We sell toys and small electronics through general retailers and have no camera drone that fits a coat pocket or a small gift box. We need a foldable toy camera quadcopter for beginners aged 14 and over.

1. Volume is 100,000 a year. Factory cost is at most US$20, without handset and packaging.
2. Open, with rotors turning, it stays within a 280 mm square. Folded by hand with propellers on, it fits 170 × 150 × 55 mm.
3. It weighs no more than 130 g ready to fly.
4. The supply is 3.7 V nominal. It flies on about 15 W for 0.12 h (just over 7 minutes) a charge, and still climbs with three quarters of the charge gone.
5. The battery changes without tools, can't make contact upside down, and charges off the aircraft from our USB Micro-B lead (5 V, 0.5 A, plug grip 10.6 mm wide). Charging stops by itself if the battery is too hot or cold.
6. It sends a 720p picture to a phone by Wi-Fi. The view is set by hand anywhere from level to straight down, and stays there.
7. It flies from a 2.4 GHz handset, reaches 50 m in the open, and holds its height with the sticks released.
8. The pilot can tell front from rear at dusk.
9. It stays open in flight and survives falls from 1.5 m onto grass. A buyer can change a propeller at home with a simple tool.
10. Use is in dry, calm air, 5 to 40 °C.
11. On the shelf it should resemble a larger camera drone.

The maker is a contract toy and electronics factory with its own toolroom, moulding, painting and board assembly. Outside suppliers cover sheet metal, turned and headed parts, castings, springs, rubber, foam, batteries and motors.

---

**Getting four rotors into a pocket**

Two sizes pull against each other. Lift from a small battery wants big rotors, and the folded box is only half as long again as one of them. I start with 111 mm propellers on a 200 mm diagonal. Neighbouring axes are then 141.4 mm apart, and the swept square is 141.4 + 111 = 252 mm.

Rigid arms can't meet the folded size. The obvious hinge sits at the hull's side, about 25 mm from the centre line. But a pod 24 mm across, folded flat along the hull, would then reach to 13 mm from the centre line, through the hull's wall and into the flight board. Passing the pods over the body instead adds at least 24 mm, pod and propeller, to a 40 mm roof, and 64 mm breaks the 55 mm limit.

So the hull grows four fixed roots, and the arms fold at elbows at x = ±39.6, y = ±49.7 mm. Each outer arm measures 37.5 mm to its rotor and swings 124° to lie parallel to the hull. Front and rear pods then come to rest 99.5 − 75 = 24.5 mm apart between axes, which leaves half a millimetre between them. An arm 1 mm longer would clash. With the blades laid side by side at 52° to the cross axis, the folded craft measures about 151 × 130 × 46 mm.

**Lift from a small cell**

My weight budget is 101 g. Adding up the groups gives nearer 115 g (shells 30, arms 48, pack 24, boards and camera 13), so I size lift for that: 29 g, or 0.28 N, a rotor. Over a 111 mm disc the ideal power is about 1 W each.

A direct-driven propeller of half the diameter needs twice that. The 15 W would become 30 W, and a 700 mAh cell (2.6 Wh) would be flat in about five minutes. A brushless motor could turn the large propeller directly, but each needs six power transistors where a brushed one needs a single transistor. The cost limit decides that one.

I take an 8 × 20 mm coreless brushed motor through 4:1 gears. It gives 1.0 mN·m at 1.6 A, so the rotor gets 1.0 × 4 × 0.9 = 3.6 mN·m. Hover at 1.15 A takes about 2.6. At the controller's 4 A limit the rotor sees some 9 mN·m, which puts 9 / 5.4 = 1.7 N on the teeth. Module 0.3 with a 2 mm face carries that in plastic, at about 1.7 / (2 × 0.3 × 0.3) = 9 MPa where nylon bears some 20 for long: a nylon pinion of 9 teeth, shifted outward, and an acetal gear of 36. Wear is to be tested.

The gear sits on a 1.49 mm stainless shaft in two 1.5 × 4 × 2 ball bearings with centres 5.8 mm apart. A circlip under the lower bearing takes the thrust. The shaft slides through the seated bearings, so fitting it puts no force through their balls.

I estimate full-throttle lift at 1.5 times the weight on a full cell and 1.25 times at 3.7 V. That is thin. At the full 130 g the second figure falls to about 1.1, so most of the shells' walls stay between 1.0 and 1.25 mm.

**Keeping the elbows open**

Each arm's hub lies in a fork between the lower hull (the belly) and the frame above it. A post from each meets inside the hub, and one screw joins them. Thrust is parallel to the hinge and can't fold the arm, but the rotor's drag can. With the rotation I have chosen, it pushes all four arms toward folding, with up to 9 mN·m.

Friction under the hinge screw would depend on how hard a thread in plastic was driven. I use a tapered acetal leaf instead, whose tooth clicks into a notch in the hub, open and folded. The notch lies 4.5° past the stop, so the tooth never reaches its floor and keeps pressing the arm home with about 15 mN·m when new. Acetal kept bent can lose half its force in months, and 7.5 is less than 9, so at full throttle the arm may then leave its stop by a fraction of a degree, but it won't fold. Release takes about 100 mN·m, or 100 / 37.5 = 2.7 N at the rotor. That suits a hand, and the arm can give way in a fall.

The price of a plain hinge is 0.2 mm of end play, which lets an arm tilt by about a degree.

**Pack, camera and wires**

Flying 0.12 h at 15 W takes 1.8 Wh of the cell's 2.6; a 500 mAh cell would leave no reserve. The 25 × 40 × 8 mm pouch has 1 mm above it to swell. The pack slides in from the tail and latches on a moulded tongue, and a key stops it upside down 7 mm before it reaches the contacts. Its charging board sits where the lead's 10.6 mm grip clears the pack's head by 1.3 mm. A thermistor on the cell tells the charger to stop.

The camera turns in a barrel whose pins are trapped between belly and frame. Two O-rings squeezed from 1.0 to 0.85 mm hold the setting, and the lens snout meets a stop at each end of its 90°.

Each arm carries two motor wires (AWG 26) and two light wires (AWG 30). They run down beside the hub and round the post, so folding draws a loop in and never pushes a wire. Forks in the arm keep that pull off the solder joints. All the arm leads plug into the flight board. The Wi-Fi aerial runs into the nose, away from the boards, and the barometer sits under foam, out of the propellers' draught.

**What 100,000 a year asks of the shapes**

That is 400,000 arms, so the structure is injection moulded: ABS shells and arms, polypropylene propellers, polycarbonate light lenses. Drawn faces generally get about 1° of draft, and edges where steel shuts on steel lean 3°.

The cost limit also favours pieces that repeat. One arm fits all four corners, one leaf turned over serves both hands, and the camera barrel is two equal halves. The propellers need two versions; pips under blades and elbows match them up. So do the motors, which turn opposite ways, and the light boards, for their colours.

Shafts are headed from wire, with groove and knurl rolled and the journals ground. The battery contacts are stamped bronze. Motors, bearings, clips, cell, screws, connectors, camera and Wi-Fi modules are bought.

Assembly builds up in the belly: Wi-Fi board, camera, flight board, then the finished arms and their plugs. Each leaf is pressed on with its arm 4° past open, where the tooth drops in free. The arms are then folded a little to make way for the frame's stops. The frame comes down with both covers already screwed on from beneath, so no screw shows on the deck. Four pivot screws and six belly screws close it, and the same ten open it to change an arm.

**Against the list**

1. Cost: not costed, so US$20 isn't shown; parts and assembly must be priced before tools are ordered. Brushed motors and repeated pieces serve it. The tooling suits the volume.
2. Size: met, 252 mm open (limit 280) and 151 × 130 × 46 mm folded (limit 170 × 150 × 55). The blades must be laid by hand and nothing holds them; straight across, they would stick out too far.
3. Weight: 115 g estimated against 130, to be weighed.
4. Supply is 3.7 V: met. I estimate 4.2 A from the cell in hover; between its transistor's pulses each motor's 1.15 A runs on through a diode, so the cell gives less than their sum. That is 15.5 W and uses 0.50 of 0.70 Ah in 0.12 h. Flight time and climb are to be tested.
5. Battery change, key and lead clearance: met. The charging cut-off is to be tested.
6. Picture: 720p module fitted, link to be tested. Tilt of 90°: met; its grip is to be tested, and so is the view straight down, where the belly's front edge may show in the picture. If it does, the keel must be cut back there.
7. Range and height hold: to be tested.
8. Lights are fitted, red in front and blue behind; telling them apart at dusk is to be tested.
9. Staying open: release takes about 100 mN·m against the drag's 9, which leaves ample margin even for a relaxed leaf; to be tested with the falls. Propeller change: met, one cross-head screw each.
10. Dry use: nothing is sealed. Motor cooling at 40 °C is to be tested, as is the climb at 5 °C, where a cold cell gives less voltage.
11. Looks: silver slotted pod caps suggest larger motors; the buyer judges.

One more weak spot is mine: there is no hardware emergency stop. The power button only signals the controller, and pulling the pack is the sure cut. That puts a hand between the rear propellers, whose tips pass 141.4 − 111 = 30 mm apart. So all four motors must stop by themselves when the controller hangs. The watchdog and resistors for this aren't in the model yet. The watchdog starts with the power, runs on a clock of its own, and is put back only by a finished pass of the flight loop. After 0.1 s without one it resets the controller, whose pins let go, and a 10 kΩ resistor from gate to source holds each motor's transistor off. The motors then stay off until the pilot starts them again. This is to be tested before release, by halting the program at full throttle. If a transistor itself fails shorted, its motor runs on, and only pulling the pack stops it. That hazard stays open until a further transistor, which the controller must hold on, is added in the motors' common supply.

design.py (build123d, millimetres) builds the pieces and their assembly, and ends with product, the parts list, where each made piece names the folder of its shop programs. Its other words: bodies: what moves as one, the first standing still; joins: how the copies of a body hold; joints: a tree, each at 0 in the pose drawn; after: joints that move first; holds_by: the pair that keeps a setting, or hand, or load; stops: copies that meet at the end of a range; couples: gears, screws, belts and cables; followers: pushed along until they touch; cables: drawn only; order: each copy with the way it comes from, and how far; show: about six seconds of the product at work; comes_out: pulls right out; limbs: a latch, tab or flap that bends as part of its piece; yearly: how many are made in a year; spec: the ratings, loads, sizes and flows of such a product; drives: what moves each axis; tools: tool points with their payload; balances: it walks, flies, swims or balances. Part 1 of 3:

FILE: design.py
"""Foldable toy camera quadcopter: four geared rotors on arms that fold at the elbow. +y is the nose."""
from functools import cache
from math import acos, atan, atan2, copysign, cos, degrees, hypot, pi, radians, sin, tan

from build123d import *


WALL, DRAFT = 1.0, 1.0
BLEND, CORNER_R, CREASE_R = WALL / 2, 0.8, 1.5  # radii inside the shells: at the floor, between two walls, behind a cover's crease
SHUT_OFF = 3  # the lean of an edge where steel shuts on steel in the mould
CUT = Mode.SUBTRACT

# Layout
DIAGONAL, ARM_LENGTH, ARM_ANGLE = 200, 37.5, 34
FOLD = 90 + ARM_ANGLE
ROTOR_XY = DIAGONAL / 2 * cos(radians(45))
PIVOT_X, PIVOT_Y = ROTOR_XY - ARM_LENGTH * cos(radians(ARM_ANGLE)), ROTOR_XY - ARM_LENGTH * sin(radians(ARM_ANGLE))
CORNERS = {"front right": (1, 1), "front left": (-1, 1), "rear left": (-1, -1), "rear right": (1, -1)}
BLADE_ANGLES = (-57.5, 47.5, -50, 54)

# Heights above the feet
Z_KEEL, Z_TUNNEL, Z_BELLY, Z_SEAM, Z_FRAME = 8.2, 9.4, 21.8, 26, 33  # keel and belly
PLATE, BELLY_WALL, END_PLAY = 1.2, 1.25, 0.1
Z_BAY, Z_FLOOR, Z_PLATE = Z_KEEL + WALL, Z_BELLY + WALL, Z_FRAME - PLATE
Z_ARM_BOTTOM, Z_ARM_TOP = Z_SEAM + END_PLAY, Z_PLATE - END_PLAY
Z_ARM_SEAM, Z_ARM_ROOF = Z_ARM_BOTTOM + WALL, Z_ARM_TOP - PLATE
Z_POD_BOTTOM, Z_POD_TOP, Z_CAP_TOP, Z_BLADE = 22, 35.6, 38, 43

# Body in plan: the right half's corners (x, y, radius), from tail to nose
TAIL = [(11, -49.2, 3), (17.2, -43.3, 6)]
WAIST, CHEVRON, SEAM_GAP = (18.2, 18), (12.8, 23.8), 0.1
NOSE = [(25, 25.8, 1.2), (24.2, 47, 40), (22.5, 57.8, 4), (13.6, 71.3, 1.2), (0, 72.6, 110)]
# Cover sections: y, deck half width, deck height, side half width, side height
TOP_ROWS = [(-52, 7.3, 37, 17.7, 32.7), (-39, 9.1, 38.6, 18, 33.3), (-26, 10.5, 39.5, 18.2, 33.5), (-13, 11.6, 40, 18.4, 33.5),
            (0, 12.2, 40.2, 18.6, 33.5), (13, 12.6, 40.3, 18.8, 33.5), (26, 12.8, 40.3, 19, 33.5)]
NOSE_ROWS = [(15, 12.8, 40.3, 26.2, 33.3), (27, 12.9, 40.3, 25.8, 33.3), (39, 13.1, 40.1, 25.3, 33.3), (51, 13.2, 39.5, 24.7, 33.2),
             (63, 13.2, 38.4, 23.7, 32.9), (75, 13.2, 36.8, 22.2, 32.2)]
CROWN, FACET_BULGE, COVER_WALL = 0.2, 0.3, 1.0
TAIL_BEVEL, TAIL_SLOPE = (-46.2, 37.8), 35  # y and z of its crease
ARCH_HALF, ARCH_HEIGHT = 10.5, 4  # in the nose cover's wall at the seam

# Thread-forming screws: diameter, pilot, clearance hole, head well, boss
SMALL, SMALL_PILOT, SMALL_CLEAR, SMALL_WELL, SMALL_BOSS = 1.4, 1.1, 1.55, 3.3, 3.0
LARGE, LARGE_PILOT, LARGE_CLEAR, LARGE_WELL, LARGE_BOSS = 1.7, 1.35, 1.9, 3.7, 3.6
BELLY_SCREWS = [(s * x, y) for x, y in ((18, -34.1), (18, 34.1), (18.6, 53)) for s in (1, -1)]
Z_BELLY_SCREW = Z_BELLY + 1.7
TOP_SCREWS, NOSE_SCREWS = [(9.5, -1), (-9.5, -1), (0, -44.3)], [(11, 38), (-11, 38), (0, 54.4)]
FRAME_WINDOWS = [(15.2, -40.5, -4.8), (15.8, 2.8, 8.6), (15.5, 16.4, 34.4), (17.5, 41.6, 51)]  # half width, from y, to y
LOCATING_RIBS, GATE_PAD = (-16, 8), (0, -1)  # y along the waist; the frame's sprue mark

# Elbow: u runs out along the root from its pivot, v toward the side that the arm folds to
ROOT_R, ROOT_LENGTH, ROOT_BASE_R = 7, 36, 9.3
HUB_R, NECK, NECK_HALF = 4.7, 28, 5.1
POST_D, Z_POST, SHOULDER_D, RUNNING = 5.5, 30.2, 4.6, 0.25
BUTT_R, BUTT_ANGLE, STOP_ANGLE = 7.1, 65, 33  # the open arm's radial butt bears on 10 mm2 of a block in the frame
FOLDED_STOP = 10  # along the folded arm's flank, from its butt to just under the root's skin
WIRE_GAP, COVER_PEG, COVER_PEG_D = (3.9, 6, 2.8), (4.3, 4.5), 1.35  # the gap's from x, to x and half width

# Detent: the tooth of a moulded leaf clicks into a notch of the hub, open and folded
# Each notch lies past its stop, so that the tooth stays on the flank, clear of the floor, even with the hub's play taken up.
# Its 3 N press the open arm on its stop with some 15 mN m, and it takes some 100 mN m, 2.7 N at the rotor, to start folding.
# The leaf is tapered so that it bends evenly: 16 N on the hub's crest strain it 1.1 %.
NOTCH_R, NOTCH_HALF, NOTCH_FLANK, NOTCH_LEAD, CREST_R = 3.4, 1.1, 25, 4.5, 0.5
LEAF_ANGLE, LEAF_HEIGHT = 90 + FOLD / 2, 4.5  # the leaf's x runs this way from u, its y away from the pivot through the tooth
Z_LEAF = Z_PLATE - 0.15 - LEAF_HEIGHT / 2
TOOTH, TOOTH_R, TOOTH_FLANKS, LEAF_PRELOAD, LEAF_LIFT = (0.3, 3.55), 0.5, (60, 38), 0.3, 6
LEAF_FACE, LEAF_ROOT, LEAF_TIP_T, LEAF_ROOT_T = 4.95, 12.5, 1.25, 2.9
EYE, EYE_POST, EYE_WALL, EYE_PRESS = (17.5, 7), (6.4, 4.4), 1.15, 0.09

# Pod, cap and drive
POD_D, CAP_D, CAP_FLAT_D, CAP_HOLE, CAP_WALL, WINDOWS = 24, 22.4, 14, 7, 1.1, 6
WINDOW_IN, WINDOW_OUT, WINDOW_HALF = 4.9, 9.4, 2.35
HOOK_R, HOOK_WIDTH, HOOK_T, HOOK_BARB, HOOK_PLAY, Z_CATCH = 9.2, 2.6, 0.9, 0.4, 0.28, 26
HOOK_ROOT, HOOK_ROOM = 3, 0.15  # a hook's width at the cap's rim, and its room past the catch
MODULE, PINION_TEETH, GEAR_TEETH, SHIFT, BACKLASH = 0.3, 9, 36, 0.3, 0.03
CENTRES, RATIO = MODULE * (PINION_TEETH + GEAR_TEETH) / 2, GEAR_TEETH / PINION_TEETH
MOTOR_D, MOTOR_LENGTH, MOTOR_SHAFT, MOTOR_SHAFT_LENGTH = 8, 20, 1, 5  # 8 x 20 coreless motor
MOTOR_X, Z_MOTOR_TAIL = ARM_LENGTH - CENTRES, Z_ARM_ROOF - MOTOR_LENGTH
CRUSH, CRUSH_RIB, KNURL_PRESS = 0.1, 0.8, 0.012  # the motor's ribs; a bore on the blank diameter of a knurl
BEARING_BORE, BEARING_D, BEARING_WIDTH = 1.5, 4, 2  # ball bearing 681X
SHAFT_D = BEARING_BORE - 0.01  # it slides through the seated bearings
TOWER_D, Z_TOWER_BOTTOM, Z_TOWER_TOP = 6.2, 24.6, 32.4
SEAT_D, SEAT_RIB, PRESS = 4.1, 0.5, 0.05  # four crush ribs grip each bearing, and the tower stays unstressed
CLIP_GROOVE, CLIP_D, CLIP_T = 1.2, 2.9, 0.3  # DIN 6799 size 1.2
Z_SHAFT, SHAFT_LENGTH, KNURL_LENGTH, END_FLOAT, GEAR_WEB = 23.3, 13, 3.5, 0.25, 0.8
GEAR_FACE, GEAR_LIFT, GEAR_HUB_D, GEAR_FLATS, FLATS_LENGTH, PINION_FACE = 2, 0.5, 4.2, 3.2, 2.7, 3
GATE_X, GATE_POCKET, GATE_POCKET_DEPTH = 1.35, 1.3, 0.6  # the gate on the end of the gear's hub, and its room in the propeller
CUP_R, Z_CUP, FOOT_X, FOOT_D, FOOT_TIP_D = 5.5, Z_MOTOR_TAIL - 2.3, MOTOR_X + 0.8, 5.4, 3.8
POD_SCREWS, Z_POD_SCREW = [(ARM_LENGTH + 5, s * 6) for s in (1, -1)], Z_POD_BOTTOM + 1.2
LIGHT_X, LIGHT_LENGTH, LIGHT_WIDTH, BOARD_T = 17, 10, 6.2, 0.8
Z_LIGHT, LIGHT_PAD, LENS_GATE = Z_ARM_SEAM + WALL + 0.08, (-3.5, 1), 1.4
WIRE_D, MOTOR_WIRE_D, WIRE_SQUEEZE = 0.6, 0.9, 0.1  # over the insulation: AWG 30 and AWG 26
LIGHT_FORK_X, MOTOR_FORK_X, RISE_X = 8.6, 19, MOTOR_X - 5.8

# Propeller: stations (radius, leading edge, trailing edge, thickness, drop)
PROP_D, PROP_PITCH, STEEPEST, CAMBER, NOSE_R = 111, 62, 27, 0.05, 0.28
TAIL_LAND, TAIL_WALL = 0.4, 0.7  # the blade keeps the thinnest wall that fills up to a short taper at its trailing edge
STATIONS = [(2, 2.4, 2.3, 2.0, 1.0), (5, 3.8, 3.6, 1.8, 0.9), (8, 4.8, 4.5, 1.6, 0.8), (11, 5.5, 5.2, 1.5, 0.7), (14, 5.9, 5.8, 1.4, 0.6), (17, 6.1, 6.3, 1.3, 0.5),
            (20, 6.1, 6.6, 1.2, 0.35), (23, 5.95, 6.45, 1.15, 0.2)]
BLADE_TIP = (56, 3.6, 3.6, 0.9, 0)  # straight edges from the widest chord to the tip
STATIONS += [tuple(a + (b - a) * k / 11 for a, b in zip(STATIONS[-1], BLADE_TIP)) for k in range(1, 12)]
PROP_HUB_D, PROP_WELL_D, PROP_TOP, PROP_FLOOR, PROP_SEAT = 8.4, 5.6, 2.6, -0.4, -1.8
PIP_D, PIP_HEIGHT, PIPS = 1.4, 0.3, {1: 1, -1: 2}  # by hand: one pip under an anticlockwise blade and its elbow, two for clockwise

# Button and switch
BUTTON_Y, BUTTON_D, Z_BUTTON = 12.5, 8.6, 40.8
Z_COLLAR, BUTTON_PLAY, BUTTON_TRAVEL = 38.7, 0.3, 0.25  # it rides on the switch, with play under its collar
BUTTON_LEG_X, BUTTON_DROP = 4.3, 0.55  # off the switch, it stands on a bridge of the frame
SWITCH_SIDE, SWITCH_BODY, SWITCH_HEIGHT, PLUNGER_D, PLUNGER_LENGTH = 6, 3.5, 5, 3.5, 2.5  # 6 x 6 x 5 tact switch

# Keel and battery
KEEL = [(16.2, -44.5, 0), (15.3, 48, 8), (11.5, 59.25, 2.5)]
MOUTH_Y, BAY_Y, MOUTH_HALF, TUNNEL_DRAFT = KEEL[0][1], 12.5, 14.7, 0.55
PACK_FRONT, PACK_HALF, Z_PACK, Z_LID, PACK_PULL = 14, 13.95, 10.1, 20.1, 60
PACK_HEAD = [(0, -50.6, 40), (11, -49.2, 2.5), (15.4, -45.6, 0.6), (15.4, MOUTH_Y, 0), (14.45, MOUTH_Y, 0)]
CELL, CELL_Y = (25, 40, 8), -11.2  # pouch cell 802540, with a tenth of its thickness free over it to swell in
TONGUE_ROOT, TONGUE_TIP, TONGUE_HALF, TONGUE_T, BARB_Y, BARB_HEIGHT, LATCH_LIFT = -31.4, -47.6, 5.5, 1.3, -42.05, 1.05, 5.5
BARB_ROOM, LATCH_WINDOW = 0.25, 3.5  # the room behind the barb, in which it drops when the pack is home, and its window's length
Z_TONGUE, Z_THUMB = Z_PACK + WALL - TONGUE_T, Z_KEEL - 1  # some 5 N on the thumb pad free the pack
GRIP_RIBS, GRIP_D, RIDGE_BASE, RIDGE_TIP, RIDGE_HEIGHT = 3, 1.2, 0.5, 0.1, 0.3
KEY_X, KEY_WIDTH, KEY_LENGTH = 12.2, 1.3, 4
GUARD_SIZE, GUARD_Y, GUARD_REST, CHARGE_PAD = (25.2, 8.8), PACK_FRONT - WALL - 0.25, 1.4, (10.3, -3.3)
# The charging board lies between its own ribs and those behind the cell, where a USB plug's grip, 10.6 wide, clears the pack's head
CHARGER_SIZE, CHARGER_Y, Z_CHARGER, CHARGER_PEGS, CHARGER_PAD = (26, 10.4), -37.9, 14.2, (-8.5, 5.6), (11.2, 3.2)
THERMISTOR, THERMISTOR_Y, THERMISTOR_PADS = (0.5, 5, 3.6), -19, [(-11.7, 3.4), (-10.2, 3.4)]
USB, USB_MOUTH, USB_X, USB_NOTCH = (5, 7.5, 2.5), (6.9, 1.85), 13.7, 8.5  # USB Micro-B receptacle
CONTACT_X, CONTACT_T, CONTACT_WIDTH, CONTACT_R, CONTACT_TAB, CONTACT_SLOT = 5, 0.25, 3.8, 0.6, 3.0, (3.2, 1)
CONTACT_NOTCH = 5.1
CONTACT_PATH = [18, -90, 0.4, -65, 6.2, -55, 1.4]  # a hairpin: straights and bends in turn, from the solder tab down
BULKHEAD_T, Z_BULKHEAD = 1.5, 19.5

# Boards
FLIGHT_SIZE, Z_FLIGHT, FLIGHT_SCREWS, FLIGHT_REST_Y = (29, 86), 26.8, [(s * 11.5, y) for y in (-17, 9.5) for s in (1, -1)], 31
WIFI_SIZE, WIFI_Y, Z_WIFI, WIFI_SCREWS = (26, 31), 36, 13.4, [(10.6, -12.6), (-10.6, -12.6)]
# Connectors: the socket's width, depth and height, those of the plug's nose, how far the plug stands proud, pitch
MOTOR_PLUG = ((8, 7, 2), (5.4, 5, 1.2), 1.5, 2)  # Molex Pico-Lock 2.0, two ways
LIGHT_PLUG = ((4, 4.25, 2.9), (3, 3, 1.9), 2, 1)  # JST SH, two ways
LINK_PLUG = ((6, 4.25, 2.9), (5, 3, 1.9), 2, 1)  # JST SH, four ways
MOTOR_SOCKET_Y, LIGHT_SOCKET_Y, SOCKET_INSET, BOARD_HOLE, UPRIGHT_SOCKET = 37.6, 27.5, 0.7, 1.6, (-4.2, -12.4)
FLEX_SOCKET, FLEX_Y, FLEX_WIDTH, FLEX_T = (15.4, 4.4, 6.05), 11.7, 6, 0.15  # Molex 502231, 24 ways at 0.5
WIFI_MODULE, WIFI_MODULE_Y, JACK, JACK_D, COAX_D = (15.4, 15.4, 2.4), -1.2, (-5.7, -5.7), 1.4, 0.81  # ESP32-S3-MINI-1U with its MHF III jack
AERIAL_FORK = (-13.5, 62)
FOAM_SIZE, FOAM_WINDOW, FOAM_T, BAROMETER = (11.5, 8.4), (7.4, 4.2), 2, (0, -36.7)

# Camera
CAMERA_Y, BARREL_D, BARREL_HALF, SNOUT_D, SNOUT_END, TILT = 63.5, 13, 8.4, 8.6, 8.8, 90
TRUNNION_D, TRUNNION_END, TRUNNION_BORE, CHEEK_X, O_RING = 3.6, 11.2, 1.7, 9.25, (3.5, 1)
SENSOR_SIDE, SENSOR_T, LENS_D, LENS_END, CAMERA_PEG = 8, 3, 6.4, 8, (2.5, -3.5)
Z_CHIN, CAMERA_NOTCH_Y, CAMERA_WINDOW = 20.6, 56.5, (CAMERA_Y - 5.9, CAMERA_Y + 3.8)


# ---------------------------------------------------------------- sketches and drafted features
def slope(angle):
    return tan(radians(angle))


def polar(r, angle, z=0):
    return Vector(r * cos(angle), r * sin(angle), z)


def turned(x, y, angle):
    return tuple(Vector(x, y).rotate(Axis.Z, angle))[:2]


def both_sides(half):
    """A right half's corners and their mirror images."""
    return half + [(-x, y, r) for x, y, r in half[::-1] if x]


def closed(runs):
    """The face inside a chain of points and three-point arcs, joined by straight lines."""
    edges = []
    for run, after in zip(runs, runs[1:] + runs[:1]):
        if len(run) == 3:
            edges.append(Edge.make_three_point_arc(*run))
        edges.append(Edge.make_line(run[-1], after[0]))
    return Face(Wire(edges))


def rounded(corners, least=0.3):
    """A plan from corners (x, y, radius); it gives its sketch at any height and inset, with no radius under the least."""
    if sum(a[0] * b[1] - b[0] * a[1] for a, b in zip(corners, corners[1:] + corners[:1])) < 0:
        corners = corners[::-1]

    def sketch(z, inset=0):
        runs = []
        for (x0, y0, _), (x, y, r), (x1, y1, _) in zip(corners[-1:] + corners, corners, corners[1:] + corners[:1]):
            before = atan2(y - y0, x - x0)
            turn = (atan2(y1 - y, x1 - x) - before + pi) % (2 * pi) - pi
            inward = before + turn / 2 + pi / 2
            corner = Vector(x, y, z) + polar(inset / cos(turn / 2), inward)
            radius = copysign(max(r - inset * copysign(1, turn), least), turn)
            centre = corner + polar(radius / cos(turn / 2), inward)
            runs.append([centre - polar(radius, inward + k * turn / 2) for k in (-1, 0, 1)] if r else [corner])
        return closed(runs)
    return sketch


def oblong(x0, x1, y0, y1, r=0):
    return rounded([(x0, y0, r), (x1, y0, r), (x1, y1, r), (x0, y1, r)])


def belted(a, ra, b, rb):
    """A plan wrapped round two circles."""
    way, spread = atan2(b[1] - a[1], b[0] - a[0]), acos((ra - rb) / hypot(b[0] - a[0], b[1] - a[1]))

    def sketch(z, inset=0):
        return closed([[Vector(*b, z) + polar(rb - inset, way + t) for t in (-spread, 0, spread)],
                       [Vector(*a, z) + polar(ra - inset, way + t) for t in (spread, pi, -spread)]])
    return sketch


def drafted(plan, z0, z1, inset=0, draft=DRAFT, mode=Mode.ADD):
    """The plan, raised or sunk from z0 to z1 and narrowing on its way."""
    return loft([plan(z0, inset), plan(z1, inset + abs(z1 - z0) * slope(draft))], ruled=True, mode=mode)


def peg(at, d, z0, z1, draft=DRAFT, mode=Mode.ADD):
    """A round boss or cored hole, d across at z0 and narrowing toward z1."""
    height, up = abs(z1 - z0), copysign(1, z1 - z0)
    with Locations(Plane((*at, z0), x_dir=(1, 0, 0), z_dir=(0, 0, up))):
        standing = (Align.CENTER, Align.CENTER, Align.MIN)
        if draft:
            return Cone(d / 2, d / 2 - height * slope(draft), height, align=standing, mode=mode)
        return Cylinder(d / 2, height, align=standing, mode=mode)


def bore(at, d, z0, z1, lead=0, draft=0):
    """A hole from its mouth at z0, with a lead-in chamfer."""
    peg(at, d, z0, z1, draft, CUT)
    if lead:
        peg(at, d + 2 * lead, z0, z0 + copysign(lead * 1.5, z1 - z0), 45, CUT)


def crush_ribs(at, d, rib, z0, z1):
    """Four round ribs in a bore, whose crests lie on the diameter d."""
    for k in range(4):
        x, y = turned((d + rib) / 2, 0, 45 + 90 * k)
        peg((at[0] + x, at[1] + y), rib, z0, z1, 0)


def block(x0, x1, y0, y1, z0, z1, mode=Mode.ADD):
    with Locations(((x0 + x1) / 2, (y0 + y1) / 2, (z0 + z1) / 2)):
        return Box(abs(x1 - x0), abs(y1 - y0), abs(z1 - z0), mode=mode)


def section(points, plane=Plane.XZ):
    return Face(Wire.make_polygon([plane.from_local_coords(p) for p in points]))


def wire_fork(at, gap, z0, z1, along=(1, 0, 0)):
    """Two prongs that squeeze wires between them, with a V for a mouth at z1."""
    lead = copysign(0.5, z1 - z0)
    plane = Plane((*at, 0), x_dir=Vector(0, 0, 1).cross(Vector(along)), z_dir=along)
    for s in (1, -1):
        prong = [(gap / 2, z0), (gap / 2 + 1.3, z0), (gap / 2 + 1.25, z1), (gap / 2 + 0.35, z1), (gap / 2, z1 - lead)]
        extrude(section([(s * across, z) for across, z in prong], plane), 0.6, both=True)


def top_edges(part):
    return part.edges().group_by(Axis.Z)[-1]


def bottom_edges(part):
    return part.edges().group_by(Axis.Z)[0]


def blended(plan, z0, z1, inset=WALL, draft=DRAFT, radius=BLEND):
    """The room in a shell, from its rim at z0, with a radius between its walls and its floor at z1."""
    with BuildPart() as room:
        drafted(plan, z0, z1, inset, draft)
        fillet(top_edges(room) if z1 > z0 else bottom_edges(room), radius)
    return room.part


def rooted(plan, z0, z1, foot=None):
    """A rib or a wall with a radius at its root. Its foot lies in the floor that it stands on, at z0."""
    with BuildPart() as rib:
        drafted(plan, z0, z1)
        drafted(foot or plan, z0, z0 - copysign(WALL / 2, z1 - z0), -BLEND - 0.1)
        ledge = max((face for face in rib.faces().filter_by(Plane.XY) if abs(face.center().Z - z0) < 0.01), key=lambda face: face.outer_wire().length)
        walls = [face for face in rib.faces() if 0.01 < (face.center().Z - z0) / (z1 - z0) < 0.99]
        fillet([edge for face in walls for edge in face.edges() if edge in ledge.edges()], BLEND)
    return rib.part


def bent_strip(path, t, radius):
    """The edge view of a strip that starts at the origin along +x: straights and bends (degrees, + to the left) in turn."""
    at, way, left, right = Vector(), 0, [], []
    for k, step in enumerate(path):
        if k % 2 == 0:
            end = at + polar(step, way)
            for side, edges in ((1, left), (-1, right)):
                edges.append(Edge.make_line(*(p + polar(side * t / 2, way + pi / 2) for p in (at, end))))
        else:
            turn, r = radians(step), copysign(radius + t / 2, step)
            centre = at + polar(r, way + pi / 2)
            for side, edges in ((1, left), (-1, right)):
                edges.append(Edge.make_three_point_arc(*(centre - polar(r - side * t / 2, way + pi / 2 + f * turn) for f in (0, 0.5, 1))))
            way += turn
            end = centre - polar(r, way + pi / 2)
        at = end
    return Face(Wire([*left, *right, Edge.make_line(left[0] @ 0, right[0] @ 0), Edge.make_line(left[-1] @ 1, right[-1] @ 1)]))


def involute_gear(teeth, shift):
    """A 20 degree spur gear's outline, with a tooth on +x."""
    pitch_r, pressure = MODULE * teeth / 2, radians(20)
    base, tip, root = pitch_r * cos(pressure), pitch_r + MODULE * (1 + shift), pitch_r - MODULE * (1.25 - shift)
    thickness = MODULE * (pi / 2 + 2 * shift * tan(pressure)) - BACKLASH

    def half(r):
        roll = acos(min(base / r, 1))
        return thickness / 2 / pitch_r + tan(pressure) - pressure - tan(roll) + roll
    radii, edges = [root + (tip - root) * f for f in (0, 0.25, 0.5, 0.75, 1)], []
    for k in range(teeth):
        mid, step = 2 * pi * k / teeth, 2 * pi / teeth
        edges += [Edge.make_spline([polar(r, mid - half(r)) for r in radii]),
                  Edge.make_three_point_arc(*(polar(tip, mid + s * half(tip)) for s in (-1, 0, 1))),
                  Edge.make_spline([polar(r, mid + half(r)) for r in radii[::-1]]),
                  Edge.make_three_point_arc(*(polar(root, mid + a) for a in (half(root), step / 2, step - half(root))))]
    return Face(Wire(edges))


# ---------------------------------------------------------------- body
def on_root(corner, u, v=0):
    """Where a point of an elbow lies in plan."""
    c, s = cos(radians(ARM_ANGLE)), sin(radians(ARM_ANGLE))
    return corner[0] * (PIVOT_X + u * c + v * s), corner[1] * (PIVOT_Y + u * s - v * c)


def root_patch(corner, points):
    return rounded([(*on_root(corner, u, v), 0) for u, v in points])


def eye_plan(corner=None):
    """The post that a detent's leaf is pressed on: at an elbow, or in the leaf's own place."""
    points = [(EYE[0] + sx * EYE_POST[0] / 2, EYE[1] + sy * EYE_POST[1] / 2) for sx, sy in CORNERS.values()]
    return rounded([(*(on_root(corner, *turned(*p, LEAF_ANGLE)) if corner else p), 1) for p in points])


HULL_CORNERS = both_sides([*TAIL, (*WAIST, 0.6), *NOSE])
HULL, HULL_ROOM = rounded(HULL_CORNERS), rounded(HULL_CORNERS, CORNER_R)
ROOTS = [belted(on_root(c, 0), ROOT_R, on_root(c, -ROOT_LENGTH), ROOT_BASE_R) for c in CORNERS.values()]
PIVOTS = [on_root(c, 0) for c in CORNERS.values()]
SWELL = (Z_FRAME - Z_SEAM) * slope(DRAFT)
TOP_PLAN = both_sides([*TAIL, (WAIST[0], WAIST[1] - SEAM_GAP * 1.5, 0.6), (CHEVRON[0], CHEVRON[1] - SEAM_GAP, 0.6)])
NOSE_PLAN = both_sides([(*CHEVRON, 0.6), (*WAIST, 0.5), *NOSE])
KEEL_PLAN = rounded(both_sides(KEEL))
KEEL_FOOT = rounded(both_sides([(KEEL[0][0], MOUTH_Y + 2.5, 0), *KEEL[1:]]))
BAY_PLAN = rounded(both_sides([(15.6, BAY_Y - PLATE - 0.2, 2.1), *KEEL[1:]]))


def roof_section(y, deck, high, side, low, wall):
    """Across a cover: a crowned deck between two curved facets."""
    edge, foot = Vector(deck - 0.35 * wall, y, high - wall), Vector(side - 0.6 * wall, y, low - 0.8 * wall)
    run = foot - edge
    belly = (edge + foot) / 2 + Vector(-run.Z, 0, run.X).normalized() * FACET_BULGE
    base = Vector(foot.X, y, Z_FRAME - 4)
    left = lambda p: Vector(-p.X, y, p.Z)
    return Face(Wire([Edge.make_three_point_arc(foot, belly, edge), Edge.make_three_point_arc(edge, (0, y, edge.Z + CROWN), left(edge)),
                      Edge.make_three_point_arc(left(edge), left(belly), left(foot)), Edge.make_line(left(foot), left(base)),
                      Edge.make_line(left(base), base), Edge.make_line(base, foot)]))


def tail_bevel(wall):
    y, z = TAIL_BEVEL[0], TAIL_BEVEL[1] - wall / cos(radians(TAIL_SLOPE))
    extrude(section([(y - 8, z - 8 * slope(TAIL_SLOPE)), (y + 8, z + 8 * slope(TAIL_SLOPE)), (y - 8, z + 8)], Plane.YZ), WAIST[0] + 1, both=True, mode=CUT)


def canopy(rows, plan, wall=0):
    """A cover's outer body, or with a wall the body that far under its skin."""
    with BuildPart() as body:
        loft([roof_section(*row, wall) for row in rows])
        drafted(rounded(plan), Z_FRAME - wall, Z_BLADE, inset=wall, draft=1.5, mode=Mode.INTERSECT)
        tail_bevel(wall)
    return body.part


def cover_room(rows, plan, screws):
    """The room in a cover, rounded behind the creases and between roof and walls"""
    sections = [roof_section(*row, COVER_WALL) for row in rows]
    with BuildPart() as room:
        loft([face.fillet_2d(CREASE_R, face.vertices().group_by(Axis.Z)[-1]) for face in sections])
        drafted(rounded(plan, CORNER_R), Z_FRAME - 3, Z_BLADE, inset=COVER_WALL - 2 * slope(1.5), draft=1.5, mode=Mode.INTERSECT)
        roof, walls = ({edge for face in room.faces() if low < face.normal_at().Z < high for edge in face.edges()} for low, high in ((0.1, 2), (-0.1, 0.1)))
        fillet([edge for edge in room.edges() if edge in roof & walls], BLEND)
        tail_bevel(COVER_WALL)
        for at in screws:
            peg(at, SMALL_BOSS, Z_FRAME, Z_BLADE, -DRAFT, CUT)
    return room.part


def cover_pilots(rows, screws):
    """The bosses are cored up to the deck, so that it doesn't sink over them."""
    for x, y in screws:
        (y0, _, z0, *_), (y1, _, z1, *_) = next(span for span in zip(rows, rows[1:]) if span[1][0] >= y)
        bore((x, y), SMALL_PILOT + 0.05, Z_FRAME, z0 + (z1 - z0) * (y - y0) / (y1 - y0) - COVER_WALL + 0.05, 0.15, 0.6)


def seam_arch(mode=CUT):
    """The scar of the top cover's gate stands free in this opening"""
    drafted(oblong(-ARCH_HALF, ARCH_HALF, CHEVRON[1] - 2, CHEVRON[1] + COVER_WALL + 2), Z_FRAME, Z_FRAME + ARCH_HEIGHT, draft=15, mode=mode)


@cache
def make_nose_cover():
    with BuildPart() as cover:
        add(canopy(NOSE_ROWS, NOSE_PLAN))
        add(cover_room(NOSE_ROWS, NOSE_PLAN, NOSE_SCREWS), mode=CUT)
        cover_pilots(NOSE_ROWS, NOSE_SCREWS)
        seam_arch()
    return cover.part


@cache
def make_top_cover():
    with BuildPart() as room:
        add(cover_room(TOP_ROWS, TOP_PLAN, TOP_SCREWS))
        peg((0, BUTTON_Y), BUTTON_D + 2.6, Z_COLLAR, Z_BLADE, -DRAFT, CUT)  # guide collar
        block(-0.5, 0.5, BUTTON_Y - 6, BUTTON_Y - 4.8, Z_COLLAR - 1.7, Z_BLADE, CUT)  # the button's key
    with BuildPart() as cover:
        add(canopy(TOP_ROWS, TOP_PLAN))
        add(room.part, mode=CUT)
        bore((0, BUTTON_Y), BUTTON_D + RUNNING, Z_COLLAR, Z_BLADE, 0.2)
        cover_pilots(TOP_ROWS, TOP_SCREWS)
    return cover.part


@cache
def make_button():
    """Origin: the middle of its face."""
    flange, stem_end = Z_COLLAR - BUTTON_PLAY - Z_BUTTON, Z_FLIGHT + BOARD_T + SWITCH_HEIGHT - Z_BUTTON
    with BuildPart() as button:
        peg((0, 0), BUTTON_D, flange, 0)
        fillet(top_edges(button), 0.5)
        peg((0, 0), BUTTON_D + 2.2, flange - WALL, flange)
        peg((0, 0), BUTTON_D - 2 * WALL, flange - WALL, -1.2, mode=CUT)
        peg((0, 0), 2.4, -1.2, stem_end)
        for s in (1, -1):
            drafted(oblong(s * BUTTON_LEG_X - 0.6, s * BUTTON_LEG_X + 0.6, -1.2, 1.2), flange - WALL, Z_FRAME + BUTTON_DROP - Z_BUTTON)
        block(-0.65, 0.65, -6, -4.65, flange - WALL, flange, CUT)
        with BuildSketch():  # the power sign, sunk so that a finger finds it
            Circle(2.9)
            Circle(2.1, mode=CUT)
            with Locations((0, -2.5)):
                Rectangle(2.6, 2.4, mode=CUT)
            with Locations((0, -1.3)):
                SlotOverall(4, 0.8, rotation=90)
        extrude(amount=-0.25, mode=CUT)
    return button.part


def hull_room(z0, z1, wall=WALL):
    """The room in the frame or the belly, from the seam on."""
    with BuildPart() as room:
        add(blended(HULL_ROOM, z0, z1, wall - SWELL))
        for plan in ROOTS:
            add(blended(plan, z0, z1, min(wall, WALL) - SWELL))
    return room.part


def hull_body(z, edge):
    """The frame's or the belly's outer body, from the seam to z."""
    bodies = []
    for plan in (HULL, *ROOTS):
        with BuildPart() as body:
            drafted(plan, Z_SEAM, z, -SWELL)
            fillet(top_edges(body) if z > Z_SEAM else bottom_edges(body), edge if plan is not HULL else 0.5)
        bodies.append(body.part)
    return bodies


BUTT = turned(BUTT_R, 0, BUTT_ANGLE)


def arm_slot(corner, mode=CUT):
    """Where the frame's wall is left out for the arm: its two ends are the stops. These lie flat on the arm, and only their outer edges lean for the mould."""
    tip, butt = (Vector(turned(*p, FOLD)) for p in ((NECK, NECK_HALF), BUTT))
    outside = [turned(12, 0, -BUTT_ANGLE), (10, -10), (10, 14), (tip.X, tip.Y)]
    drafted(root_patch(corner, [*outside, (butt.X, butt.Y), (0, 0)]), Z_SEAM, Z_PLATE, -0.03, mode=mode)
    skin = butt + (tip - butt).normalized() * FOLDED_STOP
    mouth = root_patch(corner, [*outside, (skin.X, skin.Y), (0, skin.Y), (0, 0), turned(ROOT_R - 0.3, 0, 10 - BUTT_ANGLE), turned(ROOT_R - 0.3, 0, -BUTT_ANGLE)])
    drafted(mouth, Z_PLATE, Z_SEAM, (Z_PLATE - Z_SEAM) * slope(DRAFT) - 0.05, -SHUT_OFF, mode)


def brow_notch(mode=CUT):
    """The camera looks out here; the notch's top is its upper stop."""
    drafted(oblong(-CHEEK_X, CHEEK_X, CAMERA_Y + 5, CAMERA_Y + 12), Z_SEAM, Z_SEAM + SNOUT_D / 2, draft=SHUT_OFF, mode=mode)


def chin_notch(mode=CUT):
    drafted(oblong(-CHEEK_X, CHEEK_X, CAMERA_NOTCH_Y, CAMERA_Y + 12), Z_SEAM, Z_CHIN, draft=SHUT_OFF, mode=mode)


def roof_windows(mode=CUT):
    for y0, y1 in ((-41, -19.3), (-14.7, 7.2)):
        drafted(oblong(-13, 13, y0, y1, 2), Z_FLOOR, Z_BELLY - 1, mode=mode)


def cheeks(z0, z1):
    """The two walls that carry the camera's pins."""
    for s in (1, -1):
        drafted(oblong(s * CHEEK_X, s * (CHEEK_X + PLATE), CAMERA_Y - 5, CAMERA_Y + 7.5), z0, z1, -abs(z1 - z0) * slope(0.6), 0.6)


def camera_saddles():
    with Locations(Location((0, CAMERA_Y, Z_SEAM), (0, 90, 0))):
        Cylinder((TRUNNION_D + RUNNING) / 2, 2 * TRUNNION_END, mode=CUT)


@cache
def make_frame():
    with BuildPart() as frame:
        add(hull_body(Z_FRAME, 0.8))
        add(hull_room(Z_SEAM, Z_PLATE), mode=CUT)
        for corner, at in zip(CORNERS.values(), PIVOTS):
            sweep = [1 - BUTT_ANGLE - STOP_ANGLE * k / 2 for k in range(3)]
            stop = [turned(r, 0, a) for r, angles in ((HUB_R + RUNNING + 0.05, sweep), (ROOT_R - 0.4, sweep[::-1])) for a in angles]
            drafted(root_patch(corner, stop), Z_PLATE, Z_SEAM, draft=0.6)  # the open stop
            arm_slot(corner)
            peg(at, POST_D, Z_PLATE, Z_POST)
            peg(at, LARGE_WELL, Z_FRAME, Z_POST + WALL, mode=CUT)
            bore(at, LARGE_CLEAR, Z_POST + WALL, Z_POST)
        for at in BELLY_SCREWS:
            peg(at, LARGE_BOSS + 0.2, Z_PLATE, Z_SEAM)
            bore(at, LARGE_PILOT + 0.05, Z_SEAM, Z_FRAME if at[1] < 0 else Z_PLATE, 0.2, 0.6)
        for at in TOP_SCREWS + NOSE_SCREWS:  # collars locate the covers
            peg(at, SMALL_BOSS + 2.2, Z_FRAME, Z_FRAME + 0.8)
            peg(at, SMALL_BOSS + 0.35, Z_FRAME + 0.8, Z_FRAME, 6, CUT)
            bore(at, SMALL_CLEAR, Z_PLATE, Z_FRAME)
        peg(GATE_PAD, 3.5, Z_FRAME, Z_FRAME + 0.8)
        for half, y0, y1 in FRAME_WINDOWS + [(CHEEK_X - 0.4, *CAMERA_WINDOW)]:
            drafted(oblong(-half, half, y0, y1, 2), Z_FRAME, Z_PLATE, mode=CUT)
        bore((0, BUTTON_Y), PLUNGER_D + 1.1, Z_FRAME, Z_PLATE)  # in the bridge under the button
        cheeks(Z_PLATE, Z_SEAM)
        brow_notch()
        camera_saddles()
    return frame.part


def tunnel(y0, y1):
    """The battery's tunnel, which a slide forms from the tail."""
    def ring(y):
        less = (y - MOUTH_Y) * slope(TUNNEL_DRAFT)
        low, high = Z_TUNNEL + less, Z_BELLY - less
        return Plane.XZ.offset(-y) * oblong(less - MOUTH_HALF, MOUTH_HALF - less, low, high, 0.5)(0)
    return Solid.make_loft([ring(y0).outer_wire(), ring(y1).outer_wire()], ruled=True)


def contact_guides():
    """The battery contacts lie against the bulkhead, between these, so that it takes their force and not their solder"""
    with BuildPart() as guides:
        for x in (CONTACT_X, -CONTACT_X):
            for s in (1, -1):
                near = x + s * (CONTACT_WIDTH + RUNNING) / 2
                drafted(oblong(near, near + s * BULKHEAD_T, BULKHEAD_Y - 1.5, BULKHEAD_Y + 0.6), Z_BAY, Z_BULKHEAD, draft=0.6)
        chamfer(top_edges(guides), 0.3)
    return guides.part


def board_rest(side, y, foot, mode=Mode.ADD):
    drafted(oblong(side * 13.25, side * 15, y - 0.7, y + 0.7), foot, Z_FLIGHT, draft=0.6, mode=mode)


def leaf_post(corner):
    """A pedestal, and on it the seat of the leaf's eye"""
    plan, seat, top = eye_plan(corner), Z_LEAF - LEAF_HEIGHT / 2, Z_LEAF + LEAF_HEIGHT / 2
    with BuildPart() as post:
        drafted(plan, Z_FLOOR, seat, -0.6)
        drafted(plan, seat, top, draft=0.6)
        chamfer(top_edges(post), 0.3)
    return post.part


def bay_room():
    """The room ahead of the tunnel, less the bulkhead and the flight board's two rests, with its corners rounded"""
    with BuildPart() as room:
        drafted(BAY_PLAN, Z_FLOOR, Z_BAY, PLATE)
        drafted(oblong(-16, 16, BULKHEAD_Y, BULKHEAD_Y + BULKHEAD_T), Z_BAY, Z_BULKHEAD, draft=0.6, mode=CUT)
        for s in (1, -1):
            board_rest(s, FLIGHT_REST_Y, Z_BAY, CUT)
        upright = [e for e in room.edges() if e.bounding_box().size.Z > 5 and abs(e.center().X) > 13.8 and BULKHEAD_Y < e.center().Y < FLIGHT_REST_Y + 1]
        fillet([*bottom_edges(room), *upright], BLEND)
    return room.part


@cache
def make_belly():
    with BuildPart() as keel:
        add(rooted(KEEL_PLAN, Z_BELLY, Z_KEEL, KEEL_FOOT))
        fillet([e for e in bottom_edges(keel) if e.center().Y > MOUTH_Y + 1], 1.2)
    with BuildPart() as belly:
        add([*hull_body(Z_BELLY, 1.2), keel.part])
        add(hull_room(Z_SEAM, Z_FLOOR, BELLY_WALL), mode=CUT)
        add(bay_room(), mode=CUT)
        add(tunnel(MOUTH_Y - 8, BAY_Y + 0.5), mode=CUT)
        for corner, at in zip(CORNERS.values(), PIVOTS):
            peg(at, LARGE_BOSS + 0.1, Z_FLOOR, Z_POST, 0.6)
            chamfer(top_edges(belly).sort_by_distance((*at, Z_POST))[0], 0.3)
            peg(at, SHOULDER_D, Z_FLOOR, Z_SEAM)
            add(rooted(root_patch(corner, [(-1.8, 0), (-1.8, 1.1), (-16, 1.9), (-16, 0.8)]), Z_FLOOR, Z_SEAM))  # keeps the wires on the closed side
            bore(at, LARGE_PILOT, Z_POST, Z_FLOOR, 0.15)
            add(leaf_post(corner))
            drafted(eye_plan(corner), Z_LEAF + LEAF_HEIGHT / 2, Z_FLOOR, WALL, 0.6, CUT)
            for k in range(PIPS[corner[0] * corner[1]]):
                peg(on_root(corner, -6 - 3 * k), PIP_D, Z_BELLY, Z_BELLY - PIP_HEIGHT, 20)
        for at in BELLY_SCREWS:
            peg(at, LARGE_WELL + 2 * WALL, Z_FLOOR, Z_BELLY_SCREW + WALL)
            peg(at, LARGE_BOSS + 0.4, Z_BELLY_SCREW + WALL, Z_SEAM)
            peg(at, LARGE_WELL, Z_BELLY, Z_BELLY_SCREW, mode=CUT)
            bore(at, LARGE_CLEAR, Z_BELLY_SCREW, Z_SEAM)
        for s in (1, -1):
            for y in LOCATING_RIBS:
                inner = TAIL[1][0] + (WAIST[0] - TAIL[1][0]) * (y - TAIL[1][1]) / (WAIST[1] - TAIL[1][1]) + SWELL - WALL
                drafted(oblong(s * (inner - 1.4), s * (inner + 0.5), y - 0.65, y + 0.65), Z_FLOOR, Z_SEAM)
                drafted(oblong(s * (inner - 1.34), s * (inner - 0.08), y - 0.59, y + 0.59), Z_SEAM, Z_SEAM + 1, draft=2)
        for at in FLIGHT_SCREWS:
            peg(at, SMALL_BOSS + 0.3, Z_FLOOR, Z_FLIGHT)
            bore(at, SMALL_PILOT, Z_FLIGHT, Z_FLOOR, 0.15)
        for s in (1, -1):  # rests under the flight board's ends
            for y, foot in ((FLIGHT_REST_Y, Z_BAY), (-FLIGHT_REST_Y, Z_FLOOR)):
                board_rest(s, y, foot)
        add(contact_guides())
        wire_fork(AERIAL_FORK, COAX_D - WIRE_SQUEEZE, Z_FLOOR, Z_FLOOR + 2.2, (0, 1, 0))
        for x, y in WIFI_SCREWS:
            peg((x, WIFI_Y + y), SMALL_BOSS + 0.3, Z_BAY, Z_WIFI)
            bore((x, WIFI_Y + y), SMALL_PILOT, Z_WIFI, Z_BAY, 0.15)
        for x in (-7.5, 7.5):  # the rest for the Wi-Fi board's front edge
            drafted(oblong(x - 0.7, x + 0.7, WIFI_Y + 9, WIFI_Y + 13), Z_BAY, Z_WIFI)
        roof_windows()
        for x in (-10, -5, 0, 5, 10):  # cooling slots under the cell and the Wi-Fi board
            for y0, y1 in ((-35, -15.5), (-10, 9), (27.5, 49)):
                drafted(belted((x, y0), 1.7, (x, y1), 1.7), Z_KEEL, Z_KEEL + 2, mode=CUT)
        drafted(oblong(-3.4, 3.4, BARB_Y - BARB_ROOM, BARB_Y - BARB_ROOM + LATCH_WINDOW), Z_KEEL, Z_KEEL + 2, draft=0, mode=CUT)  # the latch's window
        keyway = oblong(KEY_X - KEY_WIDTH / 2 - 0.3, KEY_X + KEY_WIDTH / 2 + 0.3, MOUTH_Y - 1, MOUTH_Y + KEY_LENGTH + 0.3)
        drafted(keyway, Z_KEEL, Z_KEEL + 2, draft=0, mode=CUT)
        cheeks(Z_FLOOR, Z_SEAM)
        chin_notch()
        camera_saddles()
    return belly.part


# ---------------------------------------------------------------- arm: origin on the hinge's axis at the feet's level, +x to the rotor
ROTOR, MOTOR = (ARM_LENGTH, 0), (MOTOR_X, 0)
COVER_PEGS = [(COVER_PEG[0], s * COVER_PEG[1]) for s in (1, -1)]
CUP_PLAN = belted(MOTOR, CUP_R, (RISE_X + 0.1, 0), 2.5)
BEAM = rounded([(0, 0, 0), (BUTT[0], -BUTT[1], 0), (NECK, -NECK_HALF, 0), (NECK, NECK_HALF, 0), (*BUTT, 0)])
WIRE_WAY = oblong(WIRE_GAP[0], WIRE_GAP[1] + 0.3, -WIRE_GAP[2], WIRE_GAP[2])


def beam(x0, x1):
    """A length of the arm in plan."""
    half = lambda x: BUTT[1] + (NECK_HALF - BUTT[1]) * (x - BUTT[0]) / (NECK - BUTT[0])
    return rounded(both_ends(x0, half(x0), x1, half(x1)))


def both_ends(x0, half0, x1, half1, r0=0, r1=0):
    return [(x0, -half0, r0), (x1, -half1, r1), (x1, half1, r1), (x0, half0, r0)]


def light_plan(less=0, r=0.8):
    return oblong(LIGHT_X - LIGHT_LENGTH / 2 + less, LIGHT_X + LIGHT_LENGTH / 2 - less, less - LIGHT_WIDTH / 2, LIGHT_WIDTH / 2 - less, r)


def hub_plan(z, inset=0):
    """The hub in plan, with the detent's two notches."""
    notch = rounded(both_ends(*(size for r in (NOTCH_R, HUB_R + 1) for size in (r, NOTCH_HALF + (r - HUB_R) * slope(NOTCH_FLANK)))))
    with BuildSketch() as plan:
        Circle(HUB_R - inset)
        for s in (1, -1):
            with Locations(Rot(0, 0, 180 + s * (FOLD / 2 + NOTCH_LEAD))):
                add(notch(0, -inset), mode=CUT)
        fillet([v for v in plan.vertices() if v.X < 0 and hypot(v.X, v.Y) > HUB_R - 0.2], CREST_R - inset)
    return Pos(0, 0, z) * plan.face()


def arm_hub():
    with BuildPart() as hub:
        drafted(hub_plan, Z_ARM_SEAM, Z_ARM_TOP, draft=0.6)
        extrude(hub_plan(Z_ARM_SEAM), Z_ARM_SEAM - Z_ARM_BOTTOM, dir=(0, 0, -1))
        revolve(section([(HUB_R - 0.5, Z_ARM_TOP), (HUB_R + 0.5, Z_ARM_TOP), (HUB_R + 0.5, Z_ARM_TOP - 1.5)]), Axis.Z, mode=CUT)  # lead-in for the tooth
    return hub.part


@cache
def make_arm():
    with BuildPart() as arm:
        drafted(BEAM, Z_ARM_SEAM, Z_ARM_TOP)
        fillet(top_edges(arm).sort_by(SortBy.LENGTH)[-2:], 0.9)
        add(arm_hub())
        peg(ROTOR, POD_D, Z_ARM_SEAM, Z_POD_TOP, 0.6)
        # hollow from below and from above
        drafted(beam(WIRE_GAP[1] - WALL, NECK + 1), Z_ARM_SEAM, Z_ARM_ROOF, WALL, mode=CUT)
        drafted(WIRE_WAY, Z_ARM_BOTTOM, Z_ARM_ROOF, mode=CUT)
        peg(ROTOR, POD_D - 2 * WALL, Z_ARM_SEAM, Z_ARM_ROOF, mode=CUT)
        peg(ROTOR, POD_D - 2.2, Z_POD_TOP, Z_ARM_TOP, mode=CUT)
        # the hub runs on the belly's post and the frame's
        bore((0, 0), LARGE_BOSS + RUNNING, Z_ARM_BOTTOM, Z_POST, 0.2, 0.6)
        bore((0, 0), POST_D + RUNNING, Z_ARM_TOP, Z_POST - RUNNING, 0.2)
        for at in COVER_PEGS:
            bore(at, COVER_PEG_D + 0.1, Z_ARM_SEAM, Z_ARM_ROOF, 0.15, 0.6)
        # ribs on the light board, bosses for the cover
        for y in (2.4, -2.4):
            drafted(oblong(LIGHT_X - 1.5, LIGHT_X + 4, y - 0.5, y + 0.5), Z_ARM_ROOF, Z_LIGHT + BOARD_T)
        wire_fork((MOTOR_FORK_X, 0), 2 * (MOTOR_WIRE_D - WIRE_SQUEEZE), Z_ARM_ROOF, Z_LIGHT + BOARD_T + 0.05)  # keeps the hinge's pull off the motor's terminals
        for at in POD_SCREWS:
            peg(at, SMALL_BOSS + 0.2, Z_ARM_ROOF, Z_POD_SCREW + WALL)
            bore(at, SMALL_PILOT, Z_POD_SCREW + WALL, Z_ARM_ROOF, 0.15)
        # bearing tower and motor socket
        peg(ROTOR, TOWER_D, Z_ARM_TOP, Z_TOWER_TOP, 0.6)
        peg(ROTOR, TOWER_D, Z_ARM_ROOF, Z_TOWER_BOTTOM, 0.6)
        peg(MOTOR, MOTOR_D + 2 * PLATE, Z_ARM_ROOF, Z_ARM_SEAM)
        bore(MOTOR, MOTOR_D + 0.2, Z_TOWER_BOTTOM, Z_ARM_ROOF, draft=0.6)
        crush_ribs(MOTOR, MOTOR_D - CRUSH, CRUSH_RIB, Z_ARM_ROOF, Z_ARM_SEAM + 0.3)
        bore(MOTOR, 4.2, Z_ARM_ROOF, Z_ARM_TOP)
        for mouth, way in ((Z_TOWER_TOP, -1), (Z_TOWER_BOTTOM, 1)):
            bore(ROTOR, SEAT_D, mouth, mouth + way * BEARING_WIDTH, 0.1)
            crush_ribs(ROTOR, BEARING_D - PRESS, SEAT_RIB, mouth + way * BEARING_WIDTH, mouth + way * 0.3)
        peg(ROTOR, BEARING_D - 0.8, Z_TOWER_BOTTOM, Z_TOWER_TOP, 0.6, CUT)
        for s in (1, -1):  # the cap's hooks pass through slots and catch under two posts
            left, right = ARM_LENGTH - HOOK_WIDTH / 2, ARM_LENGTH + HOOK_WIDTH / 2
            drafted(oblong(left, right, s * (HOOK_R - 1.28), s * (HOOK_R - 0.03)), Z_ARM_ROOF, Z_CATCH, draft=0.6)
            back = HOOK_R + HOOK_BARB + HOOK_T + HOOK_PLAY
            slot = [(HOOK_R, Z_ARM_ROOF), (back, Z_ARM_ROOF), (back, Z_ARM_TOP), (HOOK_R - 0.4, Z_ARM_TOP), (HOOK_R, Z_ARM_TOP - 0.6)]
            extrude(section([(s * y, z) for y, z in slot], Plane.YZ.offset(ARM_LENGTH)), HOOK_WIDTH / 2 + 0.15, both=True, mode=CUT)
        # the propeller's wash comes in at the cap and goes down through these to the motor
        drafted(oblong(ARM_LENGTH + 4.3, ARM_LENGTH + 9.6, -3, 3, 1), Z_ARM_TOP, Z_ARM_ROOF, mode=CUT)
        for s in (1, -1):
            for x, y in ((-3.9, 7.2), (0.6, 5.4)):
                bore((ARM_LENGTH + x, s * y), 3, Z_ARM_TOP, Z_ARM_ROOF)
    return arm.part

@cache
def make_arm_cover():
    """The arm's underside with the pod's bowl, the motor's cup and the foot"""
    with BuildPart() as bowl:
        peg(ROTOR, POD_D, Z_ARM_SEAM, Z_POD_BOTTOM, 2)
        fillet(bottom_edges(bowl), 1.2)
    with BuildPart() as cup:
        drafted(CUP_PLAN, Z_ARM_BOTTOM, Z_CUP)
        fillet(bottom_edges(cup), 1.2)
    with BuildPart() as cover:
        peg((FOOT_X, 0), FOOT_D, Z_CUP + 0.5, 0, degrees(atan((FOOT_D - FOOT_TIP_D) / 2 / Z_CUP)))
        fillet(bottom_edges(cover), 1)
        add([bowl.part, cup.part])
        drafted(BEAM, Z_ARM_SEAM, Z_ARM_BOTTOM)
        peg((0, 0), 2 * HUB_R + RUNNING, Z_ARM_SEAM, Z_ARM_BOTTOM, 0, CUT)  # it ends in two prongs, so the wires need no threading
        drafted(WIRE_WAY, Z_ARM_BOTTOM, Z_ARM_SEAM, mode=CUT)
        for at in COVER_PEGS:
            peg(at, COVER_PEG_D, Z_ARM_SEAM, Z_ARM_SEAM + 1.8, 3)
        drafted(beam(LIGHT_X - 7.3, LIGHT_X + 7.3), Z_ARM_SEAM, Z_LIGHT + 0.6, WALL + 0.1, 3)  # fence round the lens and its board
        wire_fork((LIGHT_FORK_X, 0), 2 * (WIRE_D - WIRE_SQUEEZE), Z_ARM_SEAM, Z_LIGHT + BOARD_T + 0.5)  # keeps the hinge's pull off the light's solder joints
        peg(ROTOR, POD_D - 2 * WALL, Z_ARM_SEAM, Z_POD_BOTTOM + WALL, 2, CUT)
        drafted(CUP_PLAN, Z_ARM_SEAM, Z_CUP + WALL, WALL - slope(DRAFT), mode=CUT)
        peg((FOOT_X - 0.1, 0), FOOT_D - 2.2, Z_CUP + WALL, WALL, 3.5, CUT)
        drafted(light_plan(), Z_LIGHT + 0.6, Z_ARM_SEAM, -0.15, mode=CUT)
        drafted(light_plan(WALL), Z_ARM_SEAM, Z_ARM_BOTTOM, -0.1, mode=CUT)
        end, half = LIGHT_X + LIGHT_LENGTH / 2, LENS_GATE / 2 + 0.5  # a gap in the fence clears the scar of the lens's gate
        drafted(oblong(end - 1, RISE_X, -half, half), Z_LIGHT + 0.6, Z_ARM_SEAM, mode=CUT)
        for at in POD_SCREWS:
            peg(at, SMALL_WELL + 2 * WALL, Z_POD_BOTTOM + WALL, Z_POD_SCREW + WALL)
            peg(at, SMALL_WELL, Z_POD_BOTTOM, Z_POD_SCREW, mode=CUT)
            bore(at, SMALL_CLEAR, Z_POD_SCREW, Z_POD_SCREW + WALL)
        with BuildPart(mode=Mode.PRIVATE) as locator:
            drafted(oblong(9.4, 11.4, -0.55, 0.55), Z_POD_BOTTOM + WALL, Z_ARM_SEAM)
            drafted(oblong(9.6, POD_D / 2 - WALL - 0.1, -0.47, 0.47), Z_ARM_SEAM, Z_ARM_SEAM + 0.8, draft=3)
        with BuildPart(mode=Mode.PRIVATE) as motor_rib:
            block(3, CUP_R - 0.7, -0.45, 0.45, Z_CUP + WALL, Z_MOTOR_TAIL)
            block(MOTOR_D / 2 + 0.03, CUP_R - 0.7, -0.45, 0.45, Z_MOTOR_TAIL, Z_MOTOR_TAIL + 1.5)
        with Locations(ROTOR), PolarLocations(0, 3):
            add(locator.part)
        with Locations(MOTOR), PolarLocations(0, 4, 55):
            add(motor_rib.part)
        for x, y, d in ((-3.9, 0, 2.4), (-1, 3.2, 1.5), (-1, -3.2, 1.5)):  # the motor's cooling air leaves here
            bore((MOTOR_X + x, y), d, Z_CUP, Z_CUP + WALL)
    return cover.part


@cache
def make_detent_spring():
    """A tapered leaf with an eye. Origin: the elbow's axis at the leaf's middle; turned over, it serves the other hand.
    It is drawn as moulded, with its tooth as far into the hub as it is bent when fitted"""
    (x, tip), face = (TOOTH[0], TOOTH[1] - LEAF_PRELOAD), LEAF_FACE - LEAF_PRELOAD
    steep, gentle = (slope(flank) for flank in TOOTH_FLANKS)
    start, end = EYE[0] - EYE_POST[0] / 2, EYE[0] + EYE_POST[0] / 2 + EYE_WALL
    near, far = (EYE[1] + s * (EYE_POST[1] / 2 + EYE_WALL) for s in (-1, 1))
    plan = rounded([(x, tip, TOOTH_R), (x + (face - tip) / steep, face, 0.4), (LEAF_ROOT, LEAF_FACE, 2), (start + 0.2, near, 2), (end, near, 2), (end, far, 2),
                    (start, far, 2), (LEAF_ROOT, LEAF_FACE + LEAF_ROOT_T, 2), (x + 0.9, face + LEAF_TIP_T, 1), (x - 1, tip + 2, 0.5), (x - 1.35, tip + 1.35 * gentle, 0.4)])
    with BuildPart() as leaf:
        for s in (1, -1):
            drafted(plan, 0, s * LEAF_HEIGHT / 2, draft=0.6)
        drafted(eye_plan(), -LEAF_HEIGHT / 2, LEAF_HEIGHT / 2, EYE_PRESS / 2, 0, CUT)
    return leaf.part


WINDOW_PLAN = rounded(both_ends(WINDOW_IN, 1.35, WINDOW_OUT, WINDOW_HALF, 1.3, 0.4))


@cache
def make_pod_cap():
    """Origin: on the pod's rim."""
    top, rim, catch = Z_CAP_TOP - Z_POD_TOP, CAP_D / 2, Z_CATCH - Z_POD_TOP
    with BuildPart() as window:
        drafted(WINDOW_PLAN, top, -1, draft=0)
        drafted(rounded(both_ends(WINDOW_OUT - 1, WINDOW_HALF - 0.2, rim + 1, WINDOW_HALF + 0.75)), top, 1.05, draft=0)
    with BuildPart() as hook:  # its square catch holds the cap in a crash; a pin through the window over it lets go
        ledge, crest, back = catch - HOOK_ROOM, HOOK_R - HOOK_BARB, HOOK_R + HOOK_T
        extrude(section([(WINDOW_OUT, -0.9), (back + 0.45, -0.9), (back, catch - 1.8), (HOOK_R + 0.15, catch - 1.8), (crest, catch - 0.6),
                         (crest, ledge), (HOOK_R, ledge)]), HOOK_ROOT, both=True)
        drafted(oblong(7, 12, -HOOK_ROOT / 2, HOOK_ROOT / 2), 0, catch - 2, draft=SHUT_OFF, mode=Mode.INTERSECT)
    with BuildPart() as cap:
        revolve(section([(CAP_HOLE / 2, top), (CAP_FLAT_D / 2, top), (rim - 0.1, 1.3), (rim, 0), (10.8, 0), (10.6, -0.9), (9.3, -0.9), (9.2, 0.65),
                         (CAP_FLAT_D / 2 - 0.1, top - CAP_WALL), (CAP_HOLE / 2, top - CAP_WALL)]), Axis.Z)
        with PolarLocations(0, WINDOWS, 30):
            add(window.part, mode=CUT)
        with PolarLocations(0, 2, 90):
            add(hook.part)
    return cap.part


@cache
def make_light_lens():
    """Origin: that of the arm, at the height of its seam"""
    with BuildPart() as lens:
        drafted(light_plan(), 0, WALL)
        drafted(light_plan(WALL), 0, -1.3)
        drafted(light_plan(WALL + 0.85, 0.4), WALL, -0.2, mode=CUT)
    return lens.part


# ---------------------------------------------------------------- rotor
def flatted(d, flats):
    with BuildSketch() as sketch:
        Circle(d / 2)
        Rectangle(2 * d, flats, mode=Mode.INTERSECT)
    return sketch.sketch


@cache
def make_gear():
    """Origin: where it rests on the upper bearing"""
    top, teeth_top = Z_BLADE + PROP_SEAT - Z_TOWER_TOP, GEAR_LIFT + GEAR_FACE
    with BuildPart() as gear:
        extrude(Pos(0, 0, GEAR_LIFT) * involute_gear(GEAR_TEETH, -SHIFT), GEAR_FACE, dir=(0, 0, 1))
        with BuildSketch():
            with PolarLocations(0, 6):
                add(rounded(both_ends(2.3, 0.7, 3.9, 1.6, 0.4, 0.5))(0))
        extrude(amount=teeth_top, mode=CUT)
        peg((0, 0), 2.6, GEAR_LIFT, 0)
        peg((0, 0), GEAR_HUB_D + 0.1, teeth_top, top - FLATS_LENGTH, 0.6)
        extrude(Pos(0, 0, top) * flatted(GEAR_HUB_D, GEAR_FLATS), -FLATS_LENGTH)
        chamfer(top_edges(gear), 0.25)
        shaft_end = Z_SHAFT + SHAFT_LENGTH - Z_TOWER_TOP  # the shaft is pressed home against a web, which sets the end float
        bore((0, 0), SHAFT_D - KNURL_PRESS, 0, shaft_end, 0.1)
        bore((0, 0), LARGE_PILOT, top, shaft_end + GEAR_WEB, 0.15)
    return gear.part


@cache
def make_pinion():
    with BuildPart() as pinion:
        extrude(involute_gear(PINION_TEETH, SHIFT), PINION_FACE, dir=(0, 0, 1))
        bore((0, 0), MOTOR_SHAFT - KNURL_PRESS, 0, PINION_FACE, 0.1)
    return pinion.part


GROOVE_TO = Z_TOWER_BOTTOM - END_FLOAT - Z_SHAFT
GROOVE_FROM = GROOVE_TO - CLIP_T - 0.05


@cache
def make_rotor_shaft():
    with BuildPart() as shaft:  # knurled at its upper end
        peg((0, 0), SHAFT_D, 0, SHAFT_LENGTH, 0)
        chamfer(shaft.edges().filter_by(GeomType.CIRCLE), 0.15)
        revolve(section([(CLIP_GROOVE / 2, GROOVE_FROM), (1, GROOVE_FROM), (1, GROOVE_TO), (CLIP_GROOVE / 2, GROOVE_TO)]), Axis.Z, mode=CUT)
    return shaft.part


def camber_line(station):
    """A blade's mean line at a station, as a function of the share of the chord from the trailing edge."""
    r, lead, trail, _, drop = station
    rise = ((2 * pi * r / PROP_PITCH) ** 4 + slope(STEEPEST) ** -4) ** -0.25  # a true pitch, eased off toward the hub
    chord = lead + trail
    return lambda f: Vector(r, f * chord - trail, (f * chord - trail) * rise - drop + 4 * CAMBER * chord * f * (1 - f))
